We build six-spindle coil winders to order, each for one customer. We need a swivelling tool module for the winder's slide that lays six wires at once and cuts them with air-powered scissors.

1. Quantity: about 60 modules a year, ordered singly, with spares.
2. Six stations at 75 mm pitch, each guiding and cutting its own wire. The lowest cut is 137 mm above the lower bolt row.
3. Wire: enamelled copper up to 1 mm. Each wire can pull with 30 N while it is laid, all six together.
4. Swivel: an upright axis, 90° each way at 360°/s, holding the wires' pull continuously. Overrun must be blocked before 110°. The axis must find its zero without touching a stop.
5. Cutting: all six together, 100 cuts a minute.
6. Mounting: the slide's upright face has two level rows of three M8 threads, 60 mm apart in the row, with the rows 619 mm apart. The swivel axis stands 214 mm in front of that face and 285 mm sideways from the nearest threads.
7. Room: 500 mm along the rows, 350 mm out from the face and 850 mm high, parked with the cutters pointing away from the slide. Nothing that turns may reach beyond 115 mm from the axis.
8. Mass: 11 kg at most, as the slide carries it.
9. Supplies: a 220 V servo drive for motors up to 200 W, 24 V DC and air at 6 bar, all from our cabinet. We connect with M12 plugs and 6 mm tube.
10. On a stop, power and valve supply go off and the cutters must open by themselves.
11. Service: one station's cutter changed in ten minutes, without disturbing the others or any air hose.
12. Surroundings: indoors, behind an interlocked guard, with copper dust and loose wire ends.

The maker should be a general machine shop with milling, turning, grinding, sheet metal and welding, and outside suppliers for castings, mouldings, heat treatment, coatings and catalogue parts.

# The design

**Six wires on one bar**

The wires set the swivel torque and the cut sets the cylinder. I start with where the tools sit.

Laying and cutting never happen together, so guides and scissors can share one upright bar, 90° apart round the swivel axis. A quarter turn changes the tool. The alternative is a second slide that brings the cutters in, which adds an axis and its mass to a module limited to 11 kg.

The guide tips end 52 mm from the axis. Six wires at 30 N then ask 6 × 30 × 0.052 = 9.4 N·m, continuously.

The bar is C45, 15 mm square and 605 mm long. Hung from the drive end alone, it would bend 180 × 580³ / (8 × 210,000 × 4,219) = 5 mm under the six pulls. Held at both ends, with 555 mm between its cranks, it would bend 5 × 180 × 555³ / (384 × 210,000 × 4,219) = 0.45 mm under an even load if they only supported it. The pulls lie nearer the middle and the cutters' notches weaken the bar, so I reckon with 0.6 mm. So there are two arms, two cross plates and a bearing at each end.

**Turning it within 850 mm**

A 200 W servo gives 0.637 N·m. At 90 % efficiency I need a ratio of at least 9.4 / (0.637 × 0.9) = 16.4, and take 20:1. That gives 11.5 N·m rated and 34.4 N·m peak. At 360°/s the motor turns at 1,200 of its 3,000 rpm. Reaching that speed in 0.05 s asks about 2 N·m more for the bar and the rotor, well inside the peak.

An in-line gearbox with the motor upright would make the module about 900 mm high. A right-angle reducer lays the motor back towards the slide and keeps it under 850 mm. I buy it complete, rated at 25 N·m and 50 peak, since bevel mesh and bearing preload are its maker's trade.

The reducer's Ø52 pilot places it in the upper plate, and its output bearings locate the bar lengthways. At the bottom, a 6904 bearing slides in its seat with 0.5 mm of float, so length errors do not load it. The drive crank is keyed and clamped on the Ø14 shaft. A hardened Ø5 pin in it runs in an arc groove under the upper plate and meets a urethane buffer at 95° each way.

The encoder is absolute within a motor turn, but half a turn of the bar is ten motor turns. A flag on the lower shaft covers an inductive sensor on one side of centre only. The controller therefore knows which way to go for zero.

**Cutting 1 mm copper with a Ø20 piston**

Copper of 1 mm shears at about 0.785 mm² × 200 MPa = 160 N. A Ø20 piston at 6 bar gives 188 N. The return spring takes up to 29 N and the seal about 8 N, which leaves 151 N. A blade pushed straight by that piston would not cut the wire.

Instead the piston carries a cone of 8° half angle that spreads the tails of two scissor blades. With friction at 0.15, each tail is pressed with 151 / (2 × (sin 8° + 0.15 cos 8°)) = 262 N, of which 254 N acts sideways. The tails are 24 mm behind the pivot and the tips 29 mm in front. After about 330 N·mm for the blade spring and pivot friction, 199 N remain at the tip.

The 11 mm stroke turns each blade 3.8°. That moves a tip 1.9 mm, against half an opening of 1.6 mm, so the edges pass each other. The open edges stay crossed at the heel and cannot butt. Two disc springs under the pivot pin's head keep the blades pressed together, and nothing is set by hand. The piston lands on a 45° seat in the bore, not on the blades.

The cylinders are single-acting. A normally closed 3/2 valve vents them when its supply goes, and springs open the blades.

**Air to a bar that turns**

Hoses looped from the frame to each cutter would flex at every swing, among the wires. I bring the air in on the axis: valve, rotary elbow, hollow lower shaft, then a 6 mm tube from seat to seat behind the bar. Each cutter takes its air through a side port under an O-ring in its seat. It comes off with two M3 screws and no hose. The valve sits under the lower plate, close to the heads, in a sheet hood that keeps most wire ends out.

Motor and encoder leads run along the upper arm to two M12 plugs. The sensor and valve leads share a third on the lower arm, beside the air union.

**Making sixty a year**

Sixty modules mean 360 cutters. Neither number repays casting patterns or moulds, as every fit would still have to be machined. Apart from the wound springs, every part made to drawing is cut from stock:

- Arms and plates are 6061-T6, milled. They meet in a notched corner with three M6 screws. A one-piece C-frame would need a blank about 650 mm high, mostly cut away.
- The cutter body is 7075-T6, since its wall is only 1 mm outside the cap thread. Its bores come from one end.
- Blades and pivot pins are O1 tool steel, hardened and ground. The piston is C45 with a hardened cone.
- The hood, flag and socket brackets are laser-cut sheet, the hood and brackets bent as well.
- The hood's strip is 5 mm rubber plate, with a groove sawn in each edge that grips the hood's sheet.

Each seat and each nozzle block stands on two dowels, one in a hole and one in a slot, so small errors in their distance do not matter. The wire guides are bought carbide nozzles, each shut in by a small plate.

**Assembly and service**

Arms and plates go together first. The lower shaft with its bearing and crank drops into the lower plate. The drive goes on the upper plate, and its crank is clamped on from below. The bar is then laid against both cranks from the front and screwed on from the slide's side. Seats follow from the lowest up, each pushed into the tube of the one below. Cutters are built on the bench and screwed on, then the nozzle blocks, sensor, valve, hood and leads. The hood brings its rubber strip, whose slit takes in the lower leads and the air tube on the way up.

**Check against the brief**

Three changes called for below are still missing from the model that follows, one to the return spring, one to the motor and one to the overrun stop. All hold up its release.

- Quantity: met, as no piece needs a pattern or a mould of its own. The six cutters are alike, so one spare fits any station.
- Stations: met, six at 75 mm, the lowest cut 137 mm above the lower bolts.
- Wire of 1 mm: met by calculation with the present return spring and greased cones, 199 N at the tip against 160 N; still to be shown with the stronger one called for below. Below about 5.1 bar a wire at the tip will not part. Dry cones miss it: at a friction of 0.25 even the present spring leaves only 143 N, so the cone's angle or the piston must change unless the grease is sure to last.
- Pull of 30 N: met in the guides. 30 × 15 = 450 N·mm stresses the Ø2 carbide tip with its 1.2 mm bore to 660 MPa, and carbide bears some 2,000.
- Swivel: met, 90° each way at 360°/s, 11.5 N·m rated against 9.4.
- Overrun: first contact at 95°, but a block before 110° isn't shown. At peak torque the stop pin presses with 34.4 / 0.019 = 1,810 N on 5 × 4 mm of urethane. That is 90 MPa and likely to crush it, and the metal behind stops the pin only near 119°. The groove needs a metal end before 100°, where the home flag would leave its sensor, with a smaller buffer in front of it; how far the urethane gives is to be tested.
- Zero: met by the flag up to 100°, which is its span. It still covers the sensor at 95°, but if the bar were pressed past 100° the controller would turn it the wrong way, so the new metal end must come before that.
- 100 cuts a minute: to be tested. Six strokes need about 145 cm³ of free air, little for a 250 L/min valve, but the top head is last on the line.
- Mounting: met, with holes 60 mm apart in rows 619 mm apart, and the axis 214 mm in front and 285 mm sideways.
- Room: met without the brake, 450 × 317 × 767 mm parked, within 500 × 350 × 850; the blade tips reach 103.4 mm from the axis, of 115 allowed.
- Mass: met by estimate, 9.6 kg without the brake.
- Supplies: met without the brake, for whose 24 V the power plug has no free poles.
- Opening on a stop: missed with dry cones. While the cones are greased, the springs and the valve open the cutters. Dry cones are to be tested, but by the sum they stick: at a friction of 0.2 a jammed wire holds the piston with about 26 N, and the return spring has at most 21 N left after seal drag. Wherever a wire can jam, the spring must give more than 26 + 8 = 34 N, and at a friction of 0.25 already 42 + 8 = 50 N, so the test has to find the friction before the spring is chosen. That takes force from the cut, so the 199 N at the tip and the 5.1 bar have to be worked out again with it. At a friction of 0.25 a spring of 50 N leaves 188 - 50 - 8 = 130 N for the cone and, by the sums above, 121 N at the tip. That is too little for the wire, so the cone's angle or the piston may then have to change too.
- Ten-minute cutter change: to be tested. Hoses and neighbours stay in place.
- Surroundings: the hood and a pin beside each nose keep most wire ends away. The leads need a 20 mm gap in the hood, which would lie open towards the slide, so a slit rubber strip closes it round them. Dust in the open blade slots is to be tested.

These weak spots stay open:

- The bar is slim. The lower wires' torque climbs it to the drive, twisting a full square 4,680 × 555 / (80,000 × 7,140) = 0.0045 rad. The notches add about a fifth, which makes about 0.3 mm at the lowest nozzle, on top of the bending. The brief sets no limit for this, so the buyer must still say whether it suits the coils.
- The two bearings are in separate plates, so their alignment depends on the slide face and the corner joints. I set them in a jig. How flat the slide's face must be has yet to be worked out and agreed with the buyer.
- There is no brake. With the power off, taut wires can pull the bar round to a buffer, and its open scissors can cut a hand. The motor must have a spring-applied brake that holds at least 9.4 / 20 = 0.47 N·m; its length towards the slide, its mass and its 24 V cores have to be worked out. Behind the present motor 32 mm are free, the mass limit leaves 1.4 kg, and the motor and encoder leads already fill their clips.
- The blade tails touch the cone on a small spot, and wear there needs a life test.

design.py (build123d, millimetres) builds the pieces and their assembly, and ends with product, the parts list, where each made piece names the folder of its shop programs. Its other words: bodies: what moves as one, the first standing still; joins: how the copies of a body hold; joints: a tree, each at 0 in the pose drawn; flexible: thin and springy; stops: copies that meet at the end of a range; couples: gears, screws, belts and cables; followers: pushed along until they touch; springs: their two ends; cables: drawn only; order: each copy with the way it comes from, and how far; show: about six seconds of the product at work; stands: false if it is held, hung or bolted down; mounted: what a wall, door or bench holds; part_of: the larger machine; yearly: how many are made in a year; spec: the ratings, loads, sizes and flows of such a product; drives: what moves each axis; tools: tool points with their payload; unit: two parts of one bought reducer or screw. Part 1 of 3:

FILE: design.py
"""Six-head swivelling air-scissor module for a coil winder.

A servo and a bought right-angle reducer turn a bar between two arms. The bar carries six air scissors and six wire nozzles.
x runs along the arms, y along the motor, z along the bar; the swivel axis is x = y = 0.
"""
from math import acos, asin, atan2, cos, degrees, hypot, radians, sin, sqrt, tan
from typing import NamedTuple

from build123d import *


PX, NX, PY, NY, PZ, NZ = (1, 0, 0), (-1, 0, 0), (0, 1, 0), (0, -1, 0), (0, 0, 1), (0, 0, -1)
ON_BASE = (Align.CENTER, Align.CENTER, Align.MIN)
PITCH = {2: 0.4, 3: 0.5, 4: 0.7, 5: 0.8, 6: 1}  # ISO coarse threads
CLEAR = {2: 2.4, 3: 3.4, 4: 4.5, 5: 5.5, 6: 6.6, 8: 9}  # ISO 273 medium
HEAD_ROOM = {3: 6, 4: 7.5, 5: 9, 6: 10.5}  # counterbores for ISO 4762
LEAD = 0.5  # lead-in chamfer of bores and spigots
SLIP = 0.03  # a spigot's clearance in its bore
TIGHT = 0.02  # by which the seat of a key (P9) or a dowel is small
DOWEL_D, DOWEL_L, DOWEL_SUNK = 3, 8, 4.5  # ISO 2338 h8: tight in one piece, a slip fit in the H7 hole of the other
DOWEL_ROOM, DOWEL_LEAD = DOWEL_L - DOWEL_SUNK + 1, 0.3  # depth and lead-in of that hole
DOWEL_SLOT = (3.6, DOWEL_D + SLIP)  # the second dowel of a pair lies in a slot that points at the first, and only stops turning


class Holes(NamedTuple):
    """A set of equal holes."""
    into: tuple  # the way in
    at: list  # their mouths
    d: float  # diameter; of a thread, the major one
    depth: float
    thread: float = 0  # tapped length
    steps: tuple = ()  # (diameter, depth) of wider steps, widest first
    through: bool = False
    fit: bool = False  # reamed or bored to H7
    flat: bool = False  # flat bottom
    lead: float = 0  # chamfer or countersink at the mouth
    fine: float = 0  # pitch of a fine thread

    @property
    def pitch(self):
        return self.fine or PITCH[self.d]

    @property
    def core(self):
        return round(self.d - self.pitch, 2) if self.thread else self.d


def tapped(into, at, m, length):
    return Holes(into, at, m, round(length + 3 * PITCH[m], 1), thread=length)


def tapped_through(into, at, m, depth, steps=()):
    return Holes(into, at, m, depth, thread=depth, steps=steps, through=True)


def clearance(into, at, m, depth, sunk=0):
    return Holes(into, at, CLEAR[m], depth, steps=((HEAD_ROOM[m], sunk),) if sunk else (), through=True)


def dowel_seats(into, at, sunk=DOWEL_SUNK):
    return Holes(into, at, DOWEL_D - TIGHT, sunk + 1, fit=True)


def dowel_holes(into, at):
    return Holes(into, at, DOWEL_D, DOWEL_ROOM, fit=True, lead=DOWEL_LEAD)


def corners(a, b):
    return [(a, b), (-a, b), (-a, -b), (a, -b)]


def polar(r, angle):
    return r * cos(radians(angle)), r * sin(radians(angle))


# ---- Frame
PLATE_T, PLATE_W = 20, 60
PLATE_GAP = 609
FRONT = -214  # front faces of arms and plates
PLATE_END = 30
ARM_L, ARM_W, ARM_ROOT_T, ARM_ROOT_L = 430, 40, 30, 200
COVE_R = ARM_ROOT_T - PLATE_T
ARM_END = 10  # where the arm ends in its plate's notch
NOTCH_R, ARM_CORNER_R = 3.5, 4
ARM_EDGE = 0.4  # breaks the edges across an arm's root and step
UPPER_CHAMFER, LOWER_CHAMFER = 1, 2
LOWER_Z = 44.5  # underside of the lower plate
LOWER_TOP = LOWER_Z + PLATE_T
UPPER_Z = LOWER_TOP + PLATE_GAP
UPPER_TOP = UPPER_Z + PLATE_T
ARM_ROOT, ARM_BACK = ARM_END - ARM_L, FRONT + ARM_W
HOST_X = (15, 75, 135)  # M8 screws of the host's slide, which bears on the arms' front faces
CORNER_X, CORNER_Y = 400, (10, 30)
SPARE_X = (20, 120, 220, 320)
CLIP_X, CLIP_EDGE = (250, 350), 8
BRACKET_X, BRACKET_DROP, BRACKET_SCREWS = 140, 13, (13, 25)
PLATE_CLIP_Y = (-90, -160)
POSTS = [(x, y) for x in (-20, 20) for y in (21, -49)]


def arm_holes(side):
    """side: 1 for the lower arm, whose step looks up, -1 for the upper. Origin: root, front face, outer face."""
    bracket_z = ARM_ROOT_T - BRACKET_DROP if side > 0 else -BRACKET_DROP
    holes = {
        "host": clearance(PY, [(x, 0, side * ARM_ROOT_T / 2) for x in HOST_X], 8, ARM_W),
        "corner": clearance(PY, [(CORNER_X, 0, side * PLATE_T / 2)], 6, ARM_W, sunk=16),
        "end": tapped(NX, [(ARM_L, y, side * PLATE_T / 2) for y in CORNER_Y], 6, 14),
        "bracket": tapped(NY, [(BRACKET_X + x, ARM_W, bracket_z) for x in BRACKET_SCREWS], 4, 8),
    }
    if side > 0:
        holes["clips"] = tapped(PZ, [(x, 18, 0) for x in CLIP_X], 4, 8)
    else:
        holes["clips"] = tapped(NY, [(x, ARM_W, -CLIP_EDGE) for x in CLIP_X], 4, 8)
        holes["spare"] = tapped(NZ, [(x, ARM_W / 2, 0) for x in SPARE_X], 4, 6)
    return holes


LOWER_ARM_HOLES, UPPER_ARM_HOLES = arm_holes(1), arm_holes(-1)

# ---- Reducer, bought whole with its motor adapter. Origin: where motor axis and swivel axis meet
RATIO = 20
FRAME = 60  # flange size of motor, adapter and case
CASE_BACK, CASE_FOOT = -36, -33
BOSS_D, BOSS_H = 52, 3
BOSS_GROOVE = (44, 47, 1)  # inner and outer diameter, depth
FOOT_BOSS_H = 5  # its pilot in the upper plate
BOLT = round(70 / 2 / sqrt(2), 2)  # M5 on a 70 circle, as on 60 mm servo flanges
SIDE_HOLE = 16
GEAR_SEAT = 2  # the case's foot is let into the plate
GEAR_SEAT_Y = -FRAME / 2 - 0.5  # the seat's wall stands clear of the foot, so that the pilot alone places the case
MOTOR_Z = UPPER_TOP - GEAR_SEAT - CASE_FOOT
OUTPUT_SEAL = (24, 30, 4)  # shaft, outside, width
ADAPTER_L, ADAPTER_R = 28, 2
CASE_TOP, BOSS_TOP, BOSS_FOOT = FRAME / 2, FRAME / 2 + BOSS_H, CASE_FOOT - FOOT_BOSS_H
GEARING_D, GEARING_H, GEARING_GAP = 46, 16, 0.5
CASE_HOLES = {
    "top": tapped(NZ, [(x, y, CASE_TOP) for x, y in corners(BOLT, BOLT)], 5, 8),
    "foot": tapped(PZ, [(x, y, CASE_FOOT) for x, y in corners(BOLT, BOLT)], 5, 11),
    "right": tapped(NX, [(FRAME / 2, y, z) for y, z in corners(SIDE_HOLE, SIDE_HOLE)], 4, 4.5),
    "left": tapped(PX, [(-FRAME / 2, y, z) for y, z in corners(SIDE_HOLE, SIDE_HOLE)], 4, 4.5),
}
KEY_W, KEY_DEPTH, KEYWAY_RISE, CRANK_KEY_L = 5, 3, 2.3, 20  # DIN 6885, 5 x 5

# Input side
MOTOR_Y = CASE_BACK - ADAPTER_L
PILOT_D, PILOT_H, MOTOR_SHAFT_D, MOTOR_SHAFT_L = 50, 3, 14, 30  # 60 mm servo flange
HUB_D, HUB_END = 20, -MOTOR_Y - GEARING_D / 2 - GEARING_GAP
COLLAR_D, COLLAR_W, COLLAR_Z, COLLAR_SCREW_Y, COLLAR_SLIT = 36, 10, 4, -11.5, 1.5
COLLAR_SEAT = -5  # where the pinch screw's head bears
ADAPTER_HOLES = {
    "bore": Holes(PZ, [(0, 0, 0)], HUB_D + 2 * GEARING_GAP, ADAPTER_L, steps=((PILOT_D, PILOT_H + 0.5), (COLLAR_D + 4, COLLAR_Z + COLLAR_W + 1))),
    "motor": tapped(PZ, [(x, y, 0) for x, y in corners(BOLT, BOLT)], 5, 11.5),
    "plug": Holes(PX, [(-FRAME / 2, COLLAR_SCREW_Y, COLLAR_Z + COLLAR_W / 2)], 6, 19, thread=8),  # a key reaches the pinch screw through it
}
COLLAR_HOLE = clearance(PX, [(-COLLAR_D / 2, COLLAR_SCREW_Y, COLLAR_Z + COLLAR_W / 2)], 4, COLLAR_D / 2, sunk=COLLAR_D / 2 + COLLAR_SEAT)
COLLAR_THREAD = tapped(PX, [(COLLAR_SLIT / 2, COLLAR_SCREW_Y, COLLAR_Z + COLLAR_W / 2)], 4, 8)

# ---- Cranks and bar. A crank's origin: on the swivel axis, in its underside
CRANK_H, CRANK_GAP = 25, 2
BAR, BAR_CHAMFER = 15, 0.8
BAR_LEFT, BAR_FRONT = -35, 5
BAR_RIGHT, BAR_BACK, BAR_X = BAR_LEFT + BAR, BAR_FRONT + BAR, BAR_LEFT + BAR / 2
BAR_Z, BAR_L = LOWER_TOP + CRANK_GAP, PLATE_GAP - 2 * CRANK_GAP
DRIVE_CRANK_Z = BAR_Z + BAR_L - CRANK_H
CRANK_ROWS, CRANK_CHAMFER = (5, 20), 1


class Crank(NamedTuple):
    bore: float
    width: float
    nose: float  # the slit end
    pinch: float  # x of the pinch screws
    slit: float
    slit_end: float

    @property
    def holes(self):
        front = -self.width / 2
        return {
            "bore": Holes(NZ, [(0, 0, CRANK_H)], self.bore, CRANK_H, through=True, fit=True, lead=LEAD),
            "bar": clearance(PY, [(BAR_X, front, z) for z in CRANK_ROWS], 4, BAR_FRONT - front, sunk=4.5),
            "pinch": tapped_through(PY, [(self.pinch, front, z) for z in CRANK_ROWS], 4, self.width,
                                    steps=((HEAD_ROOM[4], 4.5), (CLEAR[4], -front))),
        }


DRIVE_CRANK = Crank(bore=14, width=25, nose=16, pinch=11, slit=2, slit_end=0)
IDLER_CRANK = Crank(bore=20, width=30, nose=20, pinch=13.5, slit=1, slit_end=-13)

# Hard stop: a dowel in the drive crank runs in a groove under the upper plate, between two buffers
SWIVEL, OVERTRAVEL = 90, 5
STOP_R, STOP_ANGLE, STOP_PIN_D, STOP_PIN_L, STOP_PIN_SUNK = 19, 200, 5, 16, 10
STOP_GROOVE_W, STOP_GROOVE_DEPTH, BUFFER_D, BUFFER_L, BUFFER_PRESS = 7, 5, 8, 8, 0.4
BUFFER_ANGLE = SWIVEL + OVERTRAVEL + 2 * degrees(asin((STOP_PIN_D + BUFFER_D) / 4 / STOP_R))
STOP_PIN_HOLE = Holes(NZ, [(*polar(STOP_R, STOP_ANGLE), CRANK_H)], STOP_PIN_D - TIGHT, STOP_PIN_SUNK + 2, fit=True)

# The reducer's output shaft as (radius, z) from its lower end up
SHAFT_END = DRIVE_CRANK_Z - MOTOR_Z
SHAFT_SHOULDER = SHAFT_END + CRANK_H
CRANK_SEAT_R, NECK_R, LAND_R = (DRIVE_CRANK.bore - 0.02) / 2, 9, OUTPUT_SEAL[0] / 2
SHAFT_OUTSIDE = [(CRANK_SEAT_R - LEAD, SHAFT_END), (CRANK_SEAT_R, SHAFT_END + LEAD), (CRANK_SEAT_R, SHAFT_SHOULDER), (NECK_R, SHAFT_SHOULDER),
                 (NECK_R, BOSS_FOOT - 2), (LAND_R, BOSS_FOOT - 1), (LAND_R, BOSS_TOP - LEAD), (LAND_R - LEAD, BOSS_TOP)]
SHAFT_HOLE = tapped(NZ, [(0, 0, BOSS_TOP)], 6, 12)._replace(lead=0.7)
KEYSEAT = Plane((KEY_DEPTH - DRIVE_CRANK.bore / 2, 0, SHAFT_END + CRANK_H / 2), x_dir=PZ, z_dir=NX)  # its floor

# ---- Idler end. The shaft's origin: its lower end
B6904 = (20, 37, 9)  # bore, outside, width
IDLER_FLOAT = 0.5  # the reducer locates the bar; the idler bearing slides in its H7 seat, so far off the floor
IDLER_Z, IDLER_COLLAR_D = LOWER_Z - 7, 24
IDLER_L, IDLER_SHOULDER = BAR_Z + CRANK_H - IDLER_Z, LOWER_TOP - B6904[2] - IDLER_Z
IDLER_R, IDLER_JOURNAL_R = (IDLER_CRANK.bore - 0.02) / 2, (B6904[0] + 0.01) / 2  # journal k5
IDLER_JOURNAL_END = IDLER_SHOULDER + B6904[2]
IDLER_OUTSIDE = [(IDLER_COLLAR_D / 2 - LEAD, 0), (IDLER_COLLAR_D / 2, LEAD), (IDLER_COLLAR_D / 2, IDLER_SHOULDER),
                 (IDLER_JOURNAL_R, IDLER_SHOULDER), (IDLER_JOURNAL_R, IDLER_JOURNAL_END), (IDLER_R, IDLER_JOURNAL_END + 1),
                 (IDLER_R, IDLER_L - LEAD), (IDLER_R - LEAD, IDLER_L)]
FITTING_WELL = (11, 16)  # diameter and depth of the well for the push-in fitting
FLAG_SCREWS = [(8.5, 0), (-8.5, 0)]
CLOCK_Z, CLOCK_SUNK, CLOCK_SLOT = 3, 4, (DOWEL_D + SLIP, 5)  # a dowel in a slot under the crank clocks shaft and home flag to the bar
IDLER_HOLES = {
    "outlet": Holes(NZ, [(0, 0, IDLER_L)], 6, 30, thread=FITTING_WELL[1] + 6, steps=(FITTING_WELL,)),
    "inlet": Holes(PZ, [(0, 0, 0)], 5, 26, thread=6),
    "flag": tapped(PZ, [(x, y, 0) for x, y in FLAG_SCREWS], 3, 6),
    "clock": dowel_seats(NY, [(0, IDLER_CRANK.bore / 2, BAR_Z - IDLER_Z + CLOCK_Z)], CLOCK_SUNK),
}
SHEET_T, SHEET_R = 1.5, 1.2  # the hood's sheet and its inner bend radius
FLAG_T, FLAG_HUB_R, FLAG_R, FLAG_SLOT, FLAG_ANGLES = 1, 12, 23, 10, (180, 280)
SENSOR_AT, SENSOR_SIZE, SENSOR_REACH = (-20, -20), (10, 30, 6), 25  # its screw
VALVE_Y, VALVE_SIZE, VALVE_SCREWS = -48, (22, 26, 26), [(7.5, 9), (7.5, -9)]
VALVE_IN, VALVE_OUT = (-4, -7), (0, -20)  # x and z of its two tube ports
POST_L = 40
HOOD_FRONT, HOOD_H, HOOD_OPENING, HOOD_RELIEF = -71, POST_L + SHEET_T, 20, 0.5
HOOD_VENT = (18, HOOD_H - 16, 7)  # x, z, diameter
STRIP_T, STRIP_LIP, STRIP_GRIP = 5, 3, 0.1  # the rubber strip in the hood's opening; its grooves are so much narrower than the sheet
STRIP_SLIT, STRIP_SLIT_FOOT = (-6.2, -5.8), 15
STRIP_LEADS = [((-4.9, 34.6), (-3, -10, 0), 6.8), ((-7.2, 26.1), NY, 3.4), ((-4.8, 15.5), (-1, -3, 3), 5.6)]  # x and z, way, hole: air, sensor, valve

# Socket bracket: x = 0 is the flange's outer face, y = 0 the arm, z = 0 the screws
BRACKET_T, BRACKET_L, BRACKET_OUT, BRACKET_TAB, BRACKET_WEB = 3, 31, 28, 7, 18
BRACKET_TOP, BRACKET_FLANGE_TOP, BRACKET_BOTTOM = 6, -15, -55
SOCKET_Y, SOCKET_Z, SOCKET_D, SOCKET_HOLE_D = 18.5, (-26, -46), 12, 12.3
SOCKET_NOTCH = (3, 7.6)  # width and reach of the notch that keeps a plug from turning
SOCKET_NOSE, SOCKET_AF, SOCKET_FLANGE = 15, 14, 3
SOCKET_BODY, SOCKET_BOOT, SOCKET_BOOT_D, BULKHEAD_TAIL = 25, 37, 9, 12  # ends of the moulded body and of its strain relief
CLIP_BORE, CLIP_OFFSET, CLIP_TAB = 11, 11.5, 2  # motor and encoder lead fill it side by side
CLIP_RISE = CLIP_BORE / 2 + 1

# ---- Cross plates. Origin: on the swivel axis, in the underside
PLATE_HOLES = {
    "side": clearance(NX, [(PLATE_W / 2, FRONT + y, PLATE_T / 2) for y in CORNER_Y], 6, PLATE_W / 2 - ARM_END, sunk=11),
    "notch": tapped(PY, [(ARM_ROOT + CORNER_X, ARM_BACK, PLATE_T / 2)], 6, 13),
}
SEAT_Z = PLATE_T - GEAR_SEAT
UPPER_PLATE_HOLES = PLATE_HOLES | {
    "pilot": Holes(NZ, [(0, 0, SEAT_Z)], BOSS_D, FOOT_BOSS_H + 0.5, fit=True, flat=True, lead=LEAD),
    "shaft": Holes(NZ, [(0, 0, SEAT_Z - FOOT_BOSS_H - 0.5)], 26, SEAT_Z - FOOT_BOSS_H, flat=True),
    "gearbox": clearance(PZ, [(x, y, 0) for x, y in corners(BOLT, BOLT)], 5, SEAT_Z, sunk=7.5),
    "buffers": Holes(PZ, [(*polar(STOP_R, STOP_ANGLE + s * BUFFER_ANGLE), 0) for s in (1, -1)], BUFFER_D - BUFFER_PRESS, BUFFER_L, flat=True),
}
LOWER_PLATE_HOLES = PLATE_HOLES | {
    "bearing": Holes(NZ, [(0, 0, PLATE_T)], B6904[1], B6904[2] + IDLER_FLOAT, fit=True, flat=True, lead=LEAD),
    "shaft": Holes(NZ, [(0, 0, PLATE_T - B6904[2] - IDLER_FLOAT)], 30, PLATE_T - B6904[2], flat=True),
    "posts": tapped_through(PZ, [(x, y, 0) for x, y in POSTS], 5, PLATE_T),
    "clips": tapped_through(PZ, [(0, y, 0) for y in PLATE_CLIP_Y], 4, PLATE_T),
    "sensor": tapped(PZ, [(*SENSOR_AT, 0)], 3, 7.5),
    "valve": tapped(PZ, [(x, VALVE_Y + y, 0) for x, y in VALVE_SCREWS], 3, 10),
}

# ---- Motor: z = 0 is its flange face, the shaft points to +z, the terminal block to -y
FLANGE_T, FLANGE_R, STATOR_L, SHIELD_L, ENCODER_L = 6, 3, 59, 20, 39
FLUTE, FLUTE_R = 19.5, 5  # the corner grooves for the screws begin so far from the axis
TERMINAL = (25, 13, 27)
POWER_LEAD_H, GLAND_AT, GLAND_H, GLAND_ANGLE, GLAND_L, GLAND_D = 7, (-12, -73), 5, 26, 12, 9.5
STATOR_BORE, STACK_Z, STACK_L, AIR_GAP_D = 50, -55, 38, 27
MOTOR_FRONT_BEARING, MOTOR_REAR_BEARING = (15, 32, 9), (10, 26, 8)
MOTOR_FRONT_Z, MOTOR_REAR_Z = -12, -72

# ---- Cutter. Origin: the middle of the body's rear face; it points to +y
HEADS, HEAD_PITCH, FIRST_HEAD = 6, 75, LOWER_TOP + 132
HEAD_Z = [FIRST_HEAD + k * HEAD_PITCH for k in range(HEADS)]
BODY, BODY_L, NOSE_END, NOSE_TIP_W, NOSE_T = 24, 53, 67.5, 13, 20
NOSE_R = (BODY - NOSE_T) / 2
CUTTER_SUNK, NOTCH_PLAY = 3, 0.1  # how far a cutter lies in the bar's notch
BAR_NOTCH = CUTTER_SUNK + 0.5  # the notch's floor stands clear, so that the cutter bears on its seat alone
CUTTER_X, CUTTER_Y = BAR_RIGHT - CUTTER_SUNK + BODY / 2, 12
PIVOT_Y, PIVOT_M, PIVOT_D, PIN_HEAD_D, PIN_HEAD_H = 61.5, 3, 4, 8.5, 6  # the pin goes in from below
BLADE_T, SLOT_PLAY, SLOT_Y = 3, 0.06, 49  # a blade's tail and jaw are twice as thick as its hub and leaf
SLOT_Z = (-BLADE_T - SLOT_PLAY, BLADE_T)  # the blades are sprung against the upper cheek; the lower one is a backstop
MOUNT, SIDE_MOUNT_Y, TOP_MOUNT_Y = 9.5, (4, 24), (10, 40)
SEAT_MOUNT_Y = 29
BORE, STROKE, SPRING_BORE, BORE_END = 20, 11, 18.4, 49.5
CAP_D, CAP_L, CAP_THREAD, CAP_PITCH, CAP_HOLE_L = 23, 10, 22, 0.75, 6.8
CAP_SEAT_D, CAP_SEAT_END = 20.5, 14.2  # wider than the piston's O-ring, which so passes the port untouched
PISTON_Y, PISTON_L, PISTON_BOSS = 13, 7.5, (14, 3.5)  # at rest
LANDING = (BORE - SPRING_BORE) / 2  # the piston's stroke ends on a 45 degree seat between the two bores
LANDING_Y = PISTON_Y + PISTON_L + STROKE - LANDING
PORT_Y, PORT_D = 13, 2
WIRE_PIN_D, WIRE_PIN_L, WIRE_PIN_AT = 2, 14, (-19, 58.5, 7)  # its tip; it stands out beside the nose and keeps wire ends off the body


def mount_holes(into, at, depth=4.8):
    return Holes(into, at, 3, depth, thread=depth - 0.8, flat=True)


BODY_HOLES = {
    "thread": Holes(PY, [(0, 0, 0)], CAP_THREAD, CAP_HOLE_L, thread=5.6, fine=CAP_PITCH, flat=True),
    "cap seat": Holes(PY, [(0, CAP_HOLE_L, 0)], CAP_SEAT_D, CAP_SEAT_END - CAP_HOLE_L, fit=True, flat=True, lead=0.3),
    "bore": Holes(PY, [(0, CAP_SEAT_END, 0)], BORE, LANDING_Y - CAP_SEAT_END, fit=True, flat=True, lead=0.2),
    "spring": Holes(PY, [(0, 0, 0)], SPRING_BORE, BORE_END, flat=True),
    "landing": Holes(PY, [(0, LANDING_Y, 0)], SPRING_BORE, LANDING, flat=True, lead=LANDING),
    "pivot head": Holes(PZ, [(0, PIVOT_Y, -NOSE_T / 2)], PIN_HEAD_D, NOSE_T / 2 + SLOT_Z[0], through=True, fit=True, lead=0.3),
    "pivot": tapped_through(PZ, [(0, PIVOT_Y, SLOT_Z[1])], PIVOT_M, NOSE_T / 2 - SLOT_Z[1]),
    "port": Holes(PX, [(-BODY / 2, PORT_Y, 0)], PORT_D, 2.5),
    "wire pin": Holes(PX, [(-BODY / 2, *WIRE_PIN_AT[1:])], WIRE_PIN_D, 7.5, steps=((3, 2.8),)),
    "top": mount_holes(NZ, [(x, y, BODY / 2) for x in (-MOUNT, MOUNT) for y in TOP_MOUNT_Y]),
    "bottom": mount_holes(PZ, [(x, y, -BODY / 2) for x in (-MOUNT, MOUNT) for y in TOP_MOUNT_Y]),
    "right": mount_holes(NX, [(BODY / 2, SIDE_MOUNT_Y[1], z) for z in (-MOUNT, MOUNT)]),
    "left": mount_holes(PX, [(-BODY / 2, SEAT_MOUNT_Y, z) for z in (-MOUNT, MOUNT)], 5.2),
    "right rear": mount_holes(NX, [(BODY / 2, SIDE_MOUNT_Y[0], z) for z in (-MOUNT, MOUNT)], 3.8),
}

# Rear cap, piston and pivot pin as (radius, z)
CAP_RING, PISTON_RING, PORT_RING = (18, 1.5), (16, 2), (12, 2)  # O-rings: bore, cord
CAP_GROOVE, PISTON_GROOVE = (18.1, 7.5, 9.5), (16.5, 2.4, 5)  # root diameter, from, to
CAP_RELIEF = (20.8, 0, 1.6)
CAP_THREAD_END, CAP_SPIGOT_END, CAP_NOSE_D = 5.2, 11, 8
CAP_SPIGOT_R, PISTON_R = (CAP_SEAT_D - 0.08) / 2, (BORE - 0.08) / 2
CAP_OUTSIDE = [(CAP_D / 2 - 0.3, -CAP_L), (CAP_D / 2, 0.3 - CAP_L), (CAP_D / 2, 0), (CAP_THREAD / 2, 0),
               (CAP_THREAD / 2, CAP_THREAD_END - LEAD), (CAP_SPIGOT_R, CAP_THREAD_END), (CAP_SPIGOT_R, CAP_SPIGOT_END - LEAD),
               (CAP_SPIGOT_R - LEAD, CAP_SPIGOT_END), (CAP_NOSE_D / 2, CAP_SPIGOT_END), (CAP_NOSE_D / 2, PISTON_Y)]
CAP_HOLE = Holes(NY, [(0, CAP_D / 2, -CAP_L / 2)], 3, 4)  # for a pin spanner
PISTON_END, PISTON_CHAMFER = PISTON_L + PISTON_BOSS[1], PISTON_R - SPRING_BORE / 2  # the chamfer lands on the body's seat
PISTON_OUTSIDE = [(PISTON_R - PORT_D / 2, 0), (PISTON_R, PORT_D / 2), (PISTON_R, PISTON_L - PISTON_CHAMFER), (PISTON_R - PISTON_CHAMFER, PISTON_L),
                  (PISTON_BOSS[0] / 2, PISTON_L), (PISTON_BOSS[0] / 2, PISTON_END - LEAD), (PISTON_BOSS[0] / 2 - LEAD, PISTON_END)]
TAIL_L, TAIL_X, TAIL_R = 24, 1.5, 20  # where an open blade's tail lies on the piston's cone, and its crown
CONE_ANGLE, CONE_L = 8, 15  # half angle
CONE_APEX = PIVOT_Y - TAIL_L - PISTON_Y + TAIL_X / tan(radians(CONE_ANGLE))
CONE_FLANK = [((CONE_APEX - z) * tan(radians(CONE_ANGLE)), z) for z in (PISTON_END, PISTON_END + CONE_L)]

# The pivot pin is screwed home against its shoulder, at z = 0. Two disc springs in series under its head then press the blades
# together with 76 N (60 to 90 over 0.05 of tolerance or wear), and nothing is set by hand
DISC, DISC_FREE, DISC_FITTED = (4.2, 8, 0.3), 0.55, 0.45  # DIN 2093 B 8: bore, outside, thickness
PIN_R, PIN_HEAD_R, PIN_SHANK, PIN_TIP = (PIVOT_D - 0.02) / 2, (PIN_HEAD_D - SLIP) / 2, 2 * (BLADE_T + DISC_FITTED), 6.5
PIN_END, PIN_RELIEF, PIN_SOCKET = -PIN_SHANK - PIN_HEAD_H, (2.3, 0, 1.2), (3, 2.5)  # the socket: across flats, depth
PIN_OUTSIDE = [(PIN_HEAD_R - 0.3, PIN_END), (PIN_HEAD_R, PIN_END + 0.3), (PIN_HEAD_R, -PIN_SHANK), (PIN_R, -PIN_SHANK), (PIN_R, -0.15), (PIN_R - 0.15, 0),
               (PIVOT_M / 2, 0), (PIVOT_M / 2, PIN_TIP - 0.4), (PIVOT_M / 2 - 0.4, PIN_TIP)]
PIN_HOLE = Holes(PZ, [(0, 0, PIN_END)], PIN_SOCKET[0], PIN_SOCKET[1] + 1)

# Blade, open: origin on the pivot, z = 0 is the shearing face. Two equal blades make a pair.
BLADE_L, BLADE_BACK, HUB_R, LAP_R = 29, 8.5, 5, 5.6
JAW_X, JAW_END = 2.5, 11.5  # the jaws' faces, which hold the opening spring
EDGE = [(-0.5, JAW_END), (1.6, BLADE_L)]  # the open edges stay crossed at the heel, so that each rides on the other's face
EDGE_ANGLE, TIP_LAND, BLADE_BACK_R, BLADE_FILLET, LAP_FILLET = 60, 1, 32, 1.6, 0.5
TAIL_END, TAIL_END_R = -25.6, 1
TAIL_BACK = [(4.5, TAIL_END), (5.5, -12), (BLADE_BACK, -5)]
CROWN_X, CROWN_Y = TAIL_X + polar(TAIL_R, CONE_ANGLE)[0], polar(TAIL_R, CONE_ANGLE)[1] - TAIL_L  # the crown's centre
TAIL_INSIDE = CROWN_X - TAIL_R
CROWN_LEAD = radians(CONE_ANGLE) - atan2(CROWN_Y, CROWN_X)
BLADE_SWING = degrees(CROWN_LEAD - acos(cos(CROWN_LEAD) + STROKE * sin(radians(CONE_ANGLE)) / hypot(CROWN_X, CROWN_Y)))
BLADE_SPRING_Y, BLADE_SPRING_SEAT, EYE_LEAD = 8.2, 7, 0.4
BLADE_HOLES = {
    "eye": Holes(NZ, [(0, 0, BLADE_T)], PIVOT_D, BLADE_T, through=True, fit=True, lead=EYE_LEAD),
    "eye from the shearing face": Holes(PZ, [(0, 0, 0)], PIVOT_D, BLADE_T, through=True, fit=True, lead=EYE_LEAD),
    "spring": Holes(PX, [(0, BLADE_SPRING_Y, 0)], 4.3, BLADE_SPRING_SEAT, flat=True),
}
# The return spring gives 20 to 29 N against 8 N of seal drag. The blade spring opens with 185 to 230 N mm against about 100 of friction;
# its coils bear 730 to 910 MPa, and last millions of cuts
RETURN_SPRING = dict(wire=1.2, outer=17.4, active_coils=6, free_length=53, fitted_length=BORE_END - PISTON_Y - PISTON_L)
BLADE_SPRING = dict(wire=0.7, outer=4, active_coils=13.5, free_length=18.5, fitted_length=2 * BLADE_SPRING_SEAT)

# ---- Cutter seat: x = 0 is the cutter's side, y = 0 the bar's back, z = 0 the cutter's axis
SEAT_X = BAR_RIGHT - CUTTER_SUNK
SEAT_T, SEAT_L, SEAT_H, SEAT_TAIL, SEAT_TAIL_W, SEAT_R = 12.5, 27, 27, 47, 8, 2.5
SEAT_SCREW_X, SEAT_SCREW_Z, SEAT_DOWEL_Z = -6, 7.5, (0, -41)  # the dowels: in the hole, in the slot
SEAT_SLOT = Plane((SEAT_SCREW_X, 0, SEAT_DOWEL_Z[1]), x_dir=PZ, z_dir=PY)  # its mouth
AIR_X, AIR_Y = -8, 15  # the air line runs up through the seats, in the lee of the bar
RECESS_Y, RECESS_DEPTH = (CUTTER_Y + PORT_Y - BAR_BACK + AIR_Y) / 2, 1.55  # one O-ring rings the seat's port and the cutter's
SEAT_HOLES = {
    "bar": tapped(PY, [(SEAT_SCREW_X, 0, z) for z in (-SEAT_SCREW_Z, SEAT_SCREW_Z)], 3, 7),
    "dowel": dowel_holes(PY, [(SEAT_SCREW_X, 0, SEAT_DOWEL_Z[0])]),
    "cutter": clearance(PX, [(-SEAT_T, CUTTER_Y + SEAT_MOUNT_Y - BAR_BACK, z) for z in (-MOUNT, MOUNT)], 3, SEAT_T),
    "air in": Holes(PZ, [(AIR_X, AIR_Y, -SEAT_H / 2)], 5, SEAT_H / 2 + 0.5, thread=6.5),
    "air out": Holes(NZ, [(AIR_X, AIR_Y, SEAT_H / 2)], 5, SEAT_H / 2 + 0.5, thread=6.5),
    "recess": Holes(NX, [(0, RECESS_Y, 0)], PORT_RING[0] + 2 * PORT_RING[1], RECESS_DEPTH, flat=True),
    "port": Holes(NX, [(0, AIR_Y, 0)], PORT_D, -AIR_X),
}
TUBE_D, FITTING_D, BARB_HEX, BARB_L = 6, 10.4, 3.5, 7  # tube 6 x 4, push-in and barbed fittings

# ---- Nozzle block: x = 0 is the bar's left face, y = 0 its front, z = 0 the wire
NOZZLE_DROP = 26
BLOCK = (10, 13, 26)
BLOCK_RECESS, BLOCK_SCREW_Z = (2.5, 10), 9
WIRE_Y, PLATE_SCREWS = -4, [(-9.7, -2.8), (-9.7, 2.8)]
NOZZLE_PLATE = (3, 15)  # thickness, height
NOZZLE_D, NOZZLE_BORE, NOZZLE_L = 2, 1.2, 17
RECESS_X = BLOCK[0] - BLOCK_RECESS[0]
# A nozzle's shank lies in the block's reamed bore, and the plate shuts its collar in
NOZZLE_SHANK_D, NOZZLE_SHANK_L, NOZZLE_COLLAR, NOZZLE_FLARE = 4, RECESS_X + 1, (5.5, 2), (3.2, 5)  # collar and flare: diameter, length
BLOCK_DOWEL_X, BLOCK_DOWEL_Z = 3.5, (-4.8, 4.8)  # the dowels: in the hole, in the slot
BLOCK_SLOT = Plane((BLOCK_DOWEL_X, 0, BLOCK_DOWEL_Z[1]), x_dir=PZ, z_dir=NY)  # its mouth
BLOCK_HOLES = {
    "bar": clearance(PY, [(BLOCK[0] / 2, -BLOCK[1], z) for z in (-BLOCK_SCREW_Z, BLOCK_SCREW_Z)], 3, BLOCK[1], sunk=4),
    "dowel": dowel_holes(NY, [(BLOCK_DOWEL_X, 0, BLOCK_DOWEL_Z[0])]),
    "plate": clearance(NX, [(RECESS_X, y, z) for y, z in PLATE_SCREWS], 2, RECESS_X),
    "nozzle": Holes(PX, [(0, WIRE_Y, 0)], NOZZLE_SHANK_D, RECESS_X, through=True, fit=True, lead=0.3),
}
NOZZLE_PLATE_HOLES = {
    "screws": tapped_through(NX, [(0, y, z) for y, z in PLATE_SCREWS], 2, NOZZLE_PLATE[0]),
    "nozzle": Holes(NX, [(0, WIRE_Y, 0)], NOZZLE_D + 0.6, NOZZLE_PLATE[0], steps=((NOZZLE_COLLAR[0] + 0.5, NOZZLE_COLLAR[1]),), through=True),
}

# The bar's origin: on the swivel axis, level with its lower end
STATIONS = [z - BAR_Z for z in HEAD_Z]
BAR_HOLES = {
    "cranks": tapped_through(PY, [(BAR_X, BAR_FRONT, z0 + z) for z0 in (0, BAR_L - CRANK_H) for z in CRANK_ROWS], 4, BAR),
    "seats": clearance(PY, [(SEAT_X + SEAT_SCREW_X, BAR_FRONT, z + s * SEAT_SCREW_Z) for z in STATIONS for s in (-1, 1)], 3, BAR, sunk=5),
    "nozzles": tapped(PY, [(BAR_LEFT + BLOCK[0] / 2, BAR_FRONT, z - NOZZLE_DROP + s * BLOCK_SCREW_Z) for z in STATIONS for s in (-1, 1)], 3, 8),
    "nozzle dowels": dowel_seats(PY, [(BAR_LEFT + BLOCK_DOWEL_X, BAR_FRONT, z - NOZZLE_DROP + dz) for z in STATIONS for dz in BLOCK_DOWEL_Z]),
    "seat dowels": dowel_seats(NY, [(SEAT_X + SEAT_SCREW_X, BAR_BACK, z + dz) for z in STATIONS for dz in SEAT_DOWEL_Z]),
}


# ---- Features that many pieces use
def rod(at, way, d, length, mode=Mode.ADD):
    with Locations(Plane(at, z_dir=way)):
        Cylinder(d / 2, length, align=ON_BASE, mode=mode)


def slab(xs, ys, zs, mode=Mode.ADD):
    with Locations([(sum(xs) / 2, sum(ys) / 2, sum(zs) / 2)]):
        Box(*(abs(b - a) for a, b in (xs, ys, zs)), mode=mode)


def drill(*sets):
    for holes in sets:
        with Locations(*[Plane(at, z_dir=holes.into) for at in holes.at]):
            for d, depth in (*holes.steps, (holes.d, holes.thread), (holes.core, holes.depth)):
                if depth:
                    Cylinder(d / 2, depth, align=ON_BASE, mode=Mode.SUBTRACT)
            if holes.lead:
                Cone(holes.d / 2 + holes.lead, holes.d / 2, holes.lead, align=ON_BASE, mode=Mode.SUBTRACT)


def slot_outline(mouth, wider=0):
    with BuildSketch(mouth) as outline:
        SlotOverall(*(size + 2 * wider for size in DOWEL_SLOT))
    return outline.sketch


def dowel_slot(mouth):
    extrude(slot_outline(mouth), DOWEL_ROOM, mode=Mode.SUBTRACT)
    extrude(slot_outline(mouth, DOWEL_LEAD), DOWEL_LEAD, taper=45, mode=Mode.SUBTRACT)


def half_section(points):
    with BuildSketch(Plane.XZ) as section:
        Polygon(*points, align=None)
    return section.sketch


def solid_section(outside):
    return half_section([(0, outside[0][1]), *outside, (0, outside[-1][1])])


def ring_section(bore, outside, z0, z1):
    return half_section([(bore / 2, z0), (outside / 2, z0), (outside / 2, z1), (bore / 2, z1)])


def groove(root, z0, z1):
    revolve(ring_section(root, 2 * root, z0, z1), Axis.Z, mode=Mode.SUBTRACT)


def hexagon(across_flats, plane=Plane.XY):
    with BuildSketch(plane) as section:
        RegularPolygon(across_flats / 2, 6, major_radius=False)
    return section.sketch


# ---- Frame
def arm(side, holes):
    with BuildPart() as part:
        with BuildSketch(Plane.XZ):
            Polygon((0, 0), (ARM_L, 0), (ARM_L, side * PLATE_T), (ARM_ROOT_L + COVE_R, side * PLATE_T),
                    (ARM_ROOT_L + COVE_R, side * ARM_ROOT_T), (0, side * ARM_ROOT_T), align=None)
            with Locations((ARM_ROOT_L + COVE_R, side * ARM_ROOT_T)):
                Circle(COVE_R, mode=Mode.SUBTRACT)
        extrude(amount=ARM_W, dir=PY)
        root, step, *_ = part.edges().filter_by(Axis.Y).group_by(Axis.X)
        chamfer(root + step, ARM_EDGE)
        fillet(part.edges().filter_by(Axis.Z).group_by(Axis.X)[-1].sort_by(Axis.Y)[-1], ARM_CORNER_R)
        drill(*holes.values())
    return part.part


def make_lower_arm():
    return arm(1, LOWER_ARM_HOLES)


def make_upper_arm():
    return arm(-1, UPPER_ARM_HOLES)


def plate_outline(front_chamfer, end_chamfer):
    half = PLATE_W / 2
    with BuildSketch() as outline:
        Polygon((ARM_END, FRONT), (half, FRONT), (half, PLATE_END), (-half, PLATE_END), (-half, ARM_BACK), (ARM_END, ARM_BACK), align=None)
        fillet(outline.vertices().sort_by_distance((ARM_END, ARM_BACK, 0))[0], NOTCH_R)
        chamfer(outline.vertices().sort_by_distance((half, FRONT, 0))[0], front_chamfer)
        if end_chamfer:
            chamfer(outline.vertices().group_by(Axis.Y)[-1], end_chamfer)
    return outline.sketch


def make_lower_plate():
    with BuildPart() as part:
        extrude(plate_outline(LOWER_CHAMFER, LOWER_CHAMFER), PLATE_T)
        drill(*LOWER_PLATE_HOLES.values())
    return part.part


def stop_groove():
    """The stop pin's way, from buffer to buffer"""
    with BuildSketch() as way:
        SlotArc(Edge.make_circle(STOP_R, start_angle=STOP_ANGLE - BUFFER_ANGLE, end_angle=STOP_ANGLE + BUFFER_ANGLE), STOP_GROOVE_W)
    return way.sketch


def make_upper_plate():
    with BuildPart() as part:
        extrude(plate_outline(UPPER_CHAMFER, 0), PLATE_T)
        slab((-PLATE_W / 2, PLATE_W / 2), (GEAR_SEAT_Y, PLATE_END), (SEAT_Z, PLATE_T), Mode.SUBTRACT)
        extrude(stop_groove(), STOP_GROOVE_DEPTH, dir=PZ, mode=Mode.SUBTRACT)
        drill(*UPPER_PLATE_HOLES.values())
    return part.part


def make_hood():
    """Sheet box over valve, sensor and rotary elbow. z = 0 is its underside."""
    half, bend = PLATE_W / 2, SHEET_R + SHEET_T
    y0, y1 = HOOD_FRONT + bend, PLATE_END - bend
    wall_foot = bend + HOOD_RELIEF
    with BuildPart() as part:
        with BuildSketch(Plane.XZ.offset(-y0 - HOOD_RELIEF)):  # floor and side walls
            with Locations((0, HOOD_H)):
                RectangleRounded(PLATE_W, 2 * HOOD_H, bend)
                RectangleRounded(PLATE_W - 2 * SHEET_T, 2 * (HOOD_H - SHEET_T), SHEET_R, mode=Mode.SUBTRACT)
            Rectangle(PLATE_W, HOOD_H, align=(Align.CENTER, Align.MIN), mode=Mode.INTERSECT)
        extrude(amount=y1 - y0 - 2 * HOOD_RELIEF, dir=PY)
        slab((wall_foot - half, half - wall_foot), (HOOD_FRONT, 0), (0, SHEET_T))
        for side in (1, -1):
            slab((side * half, side * (half - SHEET_T)), (0, PLATE_END), (wall_foot, HOOD_H))
        with BuildSketch(Plane.XY.offset(wall_foot)):  # front flanges, bent in from the side walls
            with Locations((0, HOOD_FRONT + half)):
                RectangleRounded(PLATE_W, PLATE_W, bend)
                RectangleRounded(PLATE_W - 2 * SHEET_T, PLATE_W - 2 * SHEET_T, SHEET_R, mode=Mode.SUBTRACT)
            with Locations((0, HOOD_FRONT)):
                Rectangle(PLATE_W, half, align=(Align.CENTER, Align.MIN), mode=Mode.INTERSECT)
                Rectangle(HOOD_OPENING, half, mode=Mode.SUBTRACT)
        extrude(amount=HOOD_H - wall_foot)
        with BuildSketch(Plane.YZ):  # back wall, bent up from the floor
            with Locations((PLATE_END - half, HOOD_H)):
                RectangleRounded(PLATE_W, 2 * HOOD_H, bend)
                RectangleRounded(PLATE_W - 2 * SHEET_T, 2 * (HOOD_H - SHEET_T), SHEET_R, mode=Mode.SUBTRACT)
            Rectangle(PLATE_END, HOOD_H, align=(Align.MIN, Align.MIN), mode=Mode.INTERSECT)
        extrude(amount=half - wall_foot, both=True)
        rod((HOOD_VENT[0], HOOD_FRONT, HOOD_VENT[1]), PY, HOOD_VENT[2], SHEET_T, Mode.SUBTRACT)
        drill(clearance(PZ, [(x, y, 0) for x, y in POSTS], 5, SHEET_T))
    return part.part


def make_hood_strip():
    """Rubber, pressed between the hood's front flanges. Its slit opens upwards and takes in the leads. z = 0 is the hood's underside."""
    middle, edge, groove_half = HOOD_FRONT + SHEET_T / 2, HOOD_OPENING / 2, (SHEET_T - STRIP_GRIP) / 2
    with BuildPart() as part:
        slab((-edge - STRIP_LIP, edge + STRIP_LIP), (middle - STRIP_T / 2, middle + STRIP_T / 2), (SHEET_T, HOOD_H))
        for side in (1, -1):
            slab((side * (edge - STRIP_GRIP), side * (edge + STRIP_LIP)), (middle - groove_half, middle + groove_half), (SHEET_T, HOOD_H), Mode.SUBTRACT)
        slab(STRIP_SLIT, (middle - STRIP_T, middle + STRIP_T), (STRIP_SLIT_FOOT, HOOD_H), Mode.SUBTRACT)
        for (x, z), way, d in STRIP_LEADS:
            with Locations(Plane((x, middle, z), z_dir=way)):
                Cylinder(d / 2, 4 * STRIP_T, mode=Mode.SUBTRACT)
    return part.part


def socket_holes():
    with BuildSketch(Plane.YZ) as holes:
        with Locations(*[(SOCKET_Y, z) for z in SOCKET_Z]):
            Circle(SOCKET_HOLE_D / 2)
            Rectangle(*SOCKET_NOTCH, align=(Align.CENTER, Align.MIN))
    return holes.sketch


def make_socket_bracket():
    """Holds the leads' moulded plugs and the air union, at which the host connects"""
    with BuildPart() as part:
        with BuildSketch(Plane.XY.offset(BRACKET_BOTTOM)) as section:
            Polygon((0, 0), (BRACKET_WEB, 0), (BRACKET_WEB, BRACKET_T), (BRACKET_T, BRACKET_T), (BRACKET_T, BRACKET_OUT), (0, BRACKET_OUT), align=None)
            fillet(section.vertices().sort_by_distance((BRACKET_T, BRACKET_T, 0))[0], BRACKET_T)
            fillet(section.vertices().sort_by_distance((0, 0, 0))[0], 2 * BRACKET_T)
        extrude(amount=BRACKET_FLANGE_TOP - BRACKET_BOTTOM)
        slab((BRACKET_TAB, BRACKET_L), (0, BRACKET_T), (BRACKET_FLANGE_TOP, BRACKET_TOP))
        extrude(socket_holes(), BRACKET_T, mode=Mode.SUBTRACT)
        drill(clearance(PY, [(x, 0, 0) for x in BRACKET_SCREWS], 4, BRACKET_T))
    return part.part


def make_home_flag():
    """Its leading edge passes the sensor at swivel 0. The slot lets it slide on round the rotary elbow"""
    with BuildPart() as part:
        with BuildSketch():
            Circle(FLAG_R)
            Polygon((0, 0), *(polar(2 * FLAG_R, a) for a in FLAG_ANGLES), align=None, mode=Mode.INTERSECT)
            Circle(FLAG_HUB_R)
            SlotCenterPoint((0, FLAG_HUB_R), (0, 0), FLAG_SLOT, mode=Mode.SUBTRACT)
            with Locations(*FLAG_SCREWS):
                Circle(CLEAR[3] / 2, mode=Mode.SUBTRACT)
        extrude(amount=FLAG_T)
    return part.part


# ---- Swivelling bar
IDLER_SPACER = (B6904[0] + 0.1, IDLER_COLLAR_D, CRANK_GAP)


def ring(bore, outside, length):
    with BuildPart() as part:
        revolve(ring_section(bore, outside, 0, length), Axis.Z)
    return part.part


def make_idler_spacer():
    return ring(*IDLER_SPACER)


def crank_body(crank):
    half = crank.width / 2
    with BuildSketch() as outline:
        Polygon((BAR_LEFT, -half), (crank.nose, -half), (crank.nose, half), (BAR_RIGHT, half), (BAR_RIGHT, BAR_FRONT), (BAR_LEFT, BAR_FRONT), align=None)
        chamfer(outline.vertices().group_by(Axis.X)[-1], CRANK_CHAMFER)
        with Locations((crank.slit_end, 0)):
            Rectangle(crank.nose - crank.slit_end, crank.slit, align=(Align.MIN, Align.CENTER), mode=Mode.SUBTRACT)
    return outline.sketch


def make_drive_crank():
    with BuildPart() as part:
        extrude(crank_body(DRIVE_CRANK), CRANK_H)
        slab((-DRIVE_CRANK.bore / 2 - KEYWAY_RISE, 0), (-KEY_W / 2, KEY_W / 2), (0, CRANK_H), Mode.SUBTRACT)
        drill(*DRIVE_CRANK.holes.values(), STOP_PIN_HOLE)
    return part.part


def make_idler_crank():
    with BuildPart() as part:
        extrude(crank_body(IDLER_CRANK), CRANK_H)
        slab((-CLOCK_SLOT[0] / 2, CLOCK_SLOT[0] / 2), (0, IDLER_CRANK.width / 2), (0, CLOCK_SLOT[1]), Mode.SUBTRACT)
        drill(*IDLER_CRANK.holes.values())
    return part.part


def make_idler_shaft():
    """Hollow: the cutters' air passes through it."""
    with BuildPart() as part:
        revolve(solid_section(IDLER_OUTSIDE), Axis.Z)
        drill(*IDLER_HOLES.values())
    return part.part


def make_bar():
    with BuildPart() as part:
        slab((BAR_LEFT, BAR_RIGHT), (BAR_FRONT, BAR_BACK), (0, BAR_L))
        chamfer(part.edges().filter_by(Axis.Z), BAR_CHAMFER)
        with Locations(*[(BAR_RIGHT, BAR_FRONT + BAR / 2, z) for z in STATIONS]):
            Box(2 * BAR_NOTCH, BAR, BODY + NOTCH_PLAY, mode=Mode.SUBTRACT)
        drill(*BAR_HOLES.values())
    return part.part


def make_cutter_seat():
    with BuildPart() as part:
        with BuildSketch(Plane.YZ) as outline:
            Polygon((0, -SEAT_TAIL), (SEAT_TAIL_W, -SEAT_TAIL), (SEAT_TAIL_W, -SEAT_H / 2), (SEAT_L, -SEAT_H / 2), (SEAT_L, SEAT_H / 2), (0, SEAT_H / 2), align=None)
            fillet(outline.vertices().sort_by_distance((SEAT_TAIL_W, -SEAT_H / 2, 0))[0], SEAT_R)
        extrude(amount=SEAT_T, dir=NX)
        drill(*SEAT_HOLES.values())
        dowel_slot(SEAT_SLOT)
    return part.part


def make_nozzle_block():
    with BuildPart() as part:
        slab((0, BLOCK[0]), (-BLOCK[1], 0), (-BLOCK[2] / 2, BLOCK[2] / 2))
        slab((RECESS_X, BLOCK[0]), (-BLOCK[1], 0), (-BLOCK_RECESS[1] / 2, BLOCK_RECESS[1] / 2), Mode.SUBTRACT)
        drill(*BLOCK_HOLES.values())
        dowel_slot(BLOCK_SLOT)
    return part.part


def make_nozzle_plate():
    with BuildPart() as part:
        slab((-NOZZLE_PLATE[0], 0), (-BLOCK[1], 0), (-NOZZLE_PLATE[1] / 2, NOZZLE_PLATE[1] / 2))
        drill(*NOZZLE_PLATE_HOLES.values())
    return part.part


# ---- Cutter
def make_cutter_body():
    half = BODY / 2
    with BuildPart() as part:
        with BuildSketch():
            Polygon((-half, 0), (half, 0), (half, BODY_L), (NOSE_TIP_W / 2, NOSE_END), (-NOSE_TIP_W / 2, NOSE_END), (-half, BODY_L), align=None)
        extrude(amount=half, both=True)
        with BuildSketch(Plane.YZ):  # the nose is thinner than the body
            with Locations((BODY_L + half, NOSE_T / 2 + half), (BODY_L + half, -NOSE_T / 2 - half)):
                RectangleRounded(BODY, BODY, NOSE_R)
        extrude(amount=half, both=True, mode=Mode.SUBTRACT)
        slab((-half, half), (SLOT_Y, NOSE_END), SLOT_Z, Mode.SUBTRACT)
        mouth = part.edges().filter_by(Axis.X).group_by(Axis.Y)[-1].sort_by(Axis.Z)[1:3]
        chamfer(mouth, LEAD)
        drill(*BODY_HOLES.values())
    return part.part


def make_rear_cap():
    with BuildPart() as part:
        revolve(solid_section(CAP_OUTSIDE), Axis.Z)
        groove(*CAP_GROOVE)
        groove(*CAP_RELIEF)
        drill(CAP_HOLE)
    return part.part


def make_piston():
    """One piece with the hardened cone that spreads the blades' tails."""
    with BuildPart() as part:
        revolve(solid_section(PISTON_OUTSIDE + CONE_FLANK), Axis.Z)
        groove(*PISTON_GROOVE)
    return part.part


def make_pivot_pin():
    with BuildPart() as part:
        revolve(solid_section(PIN_OUTSIDE), Axis.Z)
        groove(*PIN_RELIEF)
        drill(PIN_HOLE)
        extrude(hexagon(PIN_SOCKET[0], Plane.XY.offset(PIN_END)), PIN_SOCKET[1], mode=Mode.SUBTRACT)
    return part.part


def blade_outline():
    tail_end = (CROWN_X - sqrt(TAIL_R**2 - (CROWN_Y - TAIL_END)**2), TAIL_END)
    heel, tip = (TAIL_INSIDE, -sqrt(HUB_R**2 - TAIL_INSIDE**2)), (EDGE[1][0] + TIP_LAND, BLADE_L)
    throat = (JAW_X, sqrt(HUB_R**2 - JAW_X**2))
    with BuildSketch() as outline:
        with BuildLine():
            ThreePointArc((TAIL_INSIDE, CROWN_Y), (TAIL_X, -TAIL_L), tail_end)
            Polyline(tail_end, *TAIL_BACK, (BLADE_BACK, JAW_END))
            RadiusArc((BLADE_BACK, JAW_END), tip, -BLADE_BACK_R)
            Polyline(tip, EDGE[1], EDGE[0], (JAW_X, JAW_END), throat)
            ThreePointArc(throat, (-HUB_R, 0), heel)
            Line(heel, (TAIL_INSIDE, CROWN_Y))
        make_face()
        for corner in (heel, throat, (JAW_X, JAW_END)):
            fillet(outline.vertices().sort_by_distance((*corner, 0))[0], BLADE_FILLET)
        fillet(outline.vertices().group_by(Axis.Y)[0], TAIL_END_R)
    return outline.sketch


def blade_lap():
    """What is milled to half thickness, so that the other blade's hub and leaf lie beside this one's."""
    with BuildSketch() as lap:
        Circle(LAP_R)
        Polygon((-BODY, -TAIL_L), (TAIL_INSIDE, -TAIL_L), (TAIL_INSIDE, 0), (JAW_X, 0), (JAW_X, JAW_END),
                (BODY, JAW_END), (BODY, 2 * BLADE_L), (-BODY, 2 * BLADE_L), align=None)
    return lap.sketch

def make_blade():
    along = (Vector(*EDGE[1]) - Vector(*EDGE[0])).normalized()
    with BuildPart() as part:
        extrude(blade_outline(), BLADE_T, both=True)
        with BuildPart(mode=Mode.SUBTRACT) as lap:
            extrude(blade_lap(), BLADE_T, dir=NZ)
            fillet(lap.edges().group_by(Axis.Z)[-1], LAP_FILLET)
        with BuildSketch(Plane(Vector(*EDGE[0]) - along, x_dir=along.cross(Vector(PZ)), z_dir=-along)):  # the edge's bevel
            Polygon((0, 0), (BLADE_T / tan(radians(EDGE_ANGLE)), BLADE_T), (-1, BLADE_T), (-1, 0), align=None)
        extrude(amount=BLADE_L, dir=along, mode=Mode.SUBTRACT)
        drill(*BLADE_HOLES.values())
    return part.part


def coil(spring):
    return ring(spring["outer"] - 2 * spring["wire"], spring["outer"], spring["fitted_length"])


def make_return_spring():
    return coil(RETURN_SPRING)


def make_blade_spring():
    return coil(BLADE_SPRING)


# ---- Bought: the servo motor
def motor_section(z):
    with BuildSketch(Plane.XY.offset(z)) as section:
        Rectangle(FRAME, FRAME)
        with Locations(*corners(FLUTE + FRAME / 2, FLUTE + FRAME / 2)):
            RectangleRounded(FRAME, FRAME, FLUTE_R, mode=Mode.SUBTRACT)
    return section.sketch


def make_motor_housing():
    with BuildPart() as part:
        with BuildSketch():
            RectangleRounded(FRAME, FRAME, FLANGE_R)
        extrude(amount=-FLANGE_T)
        extrude(motor_section(-STATOR_L), STATOR_L - FLANGE_T)
        rod((0, 0, 0), PZ, PILOT_D - SLIP, PILOT_H)
        slab((-TERMINAL[0] / 2, TERMINAL[0] / 2), (-FRAME / 2 - TERMINAL[1], -FRAME / 2), (-STATOR_L, TERMINAL[2] - STATOR_L))
        drill(Holes(PZ, [(0, 0, -STATOR_L)], 17, STATOR_L + PILOT_H,
                    steps=((STATOR_BORE, STATOR_L + MOTOR_FRONT_Z), (MOTOR_FRONT_BEARING[1], STATOR_L + MOTOR_FRONT_Z + MOTOR_FRONT_BEARING[2]))),
              clearance(NZ, [(x, y, 0) for x, y in corners(BOLT, BOLT)], 5, FLANGE_T))
    return part.part


def make_motor_stator():
    """Lamination stack with its twelve coils"""
    with BuildPart() as part:
        revolve(ring_section(AIR_GAP_D + 1, STATOR_BORE, STACK_Z, STACK_Z + STACK_L), Axis.Z)
        with BuildSketch(Plane.XY.offset(STACK_Z - 3)):
            with PolarLocations(19, 12):
                RectangleRounded(7, 6.5, 2)
        extrude(amount=STACK_L + 6)
    return part.part


def make_motor_end_shield():
    """Carries the rear bearing and the encoder"""
    with BuildPart() as part:
        rod((0, 0, -STATOR_L), NZ, STATOR_BORE, SHIELD_L - 2)
        drill(Holes(NZ, [(0, 0, -STATOR_L)], 12, SHIELD_L, steps=((STATOR_BORE - 4, 5), (MOTOR_REAR_BEARING[1], -STATOR_L - MOTOR_REAR_Z))))
    return part.part


def make_encoder_cover():
    step = -STATOR_L - SHIELD_L
    gland, way = (GLAND_AT[0], -FRAME / 2 - GLAND_H, GLAND_AT[1]), (cos(radians(GLAND_ANGLE)), 0, sin(radians(GLAND_ANGLE)))
    with BuildPart() as part:
        extrude(motor_section(step), SHIELD_L)
        slab((-FRAME / 2, FRAME / 2), (-FLUTE, FLUTE), (step - ENCODER_L, step))
        with Locations(Plane(gland, x_dir=way, z_dir=PY)):  # the encoder lead's elbow gland
            Sphere(GLAND_D / 2 - 0.2)
            Box(GLAND_L, GLAND_D - 4, GLAND_H, align=(Align.MIN, Align.CENTER, Align.MIN))
        rod(gland, way, GLAND_D, GLAND_L)
        rod((0, 0, -STATOR_L), NZ, STATOR_BORE, SHIELD_L - 2, Mode.SUBTRACT)
        slab((2 - FRAME / 2, FRAME / 2 - 2), (2 - FLUTE, FLUTE - 2), (step - ENCODER_L + 2, step + 2), Mode.SUBTRACT)
    return part.part


def make_encoder():
    """Read head and board on two pillars, behind the rotor's code disc"""
    front = -STATOR_L - SHIELD_L
    with BuildPart() as part:
        slab((-24, 24), (-16, 16), (front - 19.6, front - 18))
        slab((-5, 5), (-5, 5), (front - 21, front - 19.6))
        slab((8, 14), (-4, 4), (front - 18, front - 14))
        for x in (-20, 20):
            rod((x, 0, front + 2), NZ, 5, 20)
    return part.part


def make_motor_rotor():
    """Shaft, magnet drum and code disc"""
    disc = -STATOR_L - SHIELD_L - 13
    front, rear = MOTOR_FRONT_BEARING[0] / 2 - 0.02, MOTOR_REAR_BEARING[0] / 2 - 0.02
    shoulder = MOTOR_REAR_Z + MOTOR_REAR_BEARING[2]
    with BuildPart() as part:
        revolve(solid_section([(15, disc), (15, disc + 1), (rear, disc + 1), (rear, shoulder), (7, shoulder), (7, STACK_Z), (AIR_GAP_D / 2, STACK_Z),
                               (AIR_GAP_D / 2, STACK_Z + STACK_L), (9, STACK_Z + STACK_L), (9, MOTOR_FRONT_Z), (front, MOTOR_FRONT_Z), (front, PILOT_H),
                               (MOTOR_SHAFT_D / 2, PILOT_H), (MOTOR_SHAFT_D / 2, MOTOR_SHAFT_L - LEAD), (MOTOR_SHAFT_D / 2 - LEAD, MOTOR_SHAFT_L)]), Axis.Z)
    return part.part
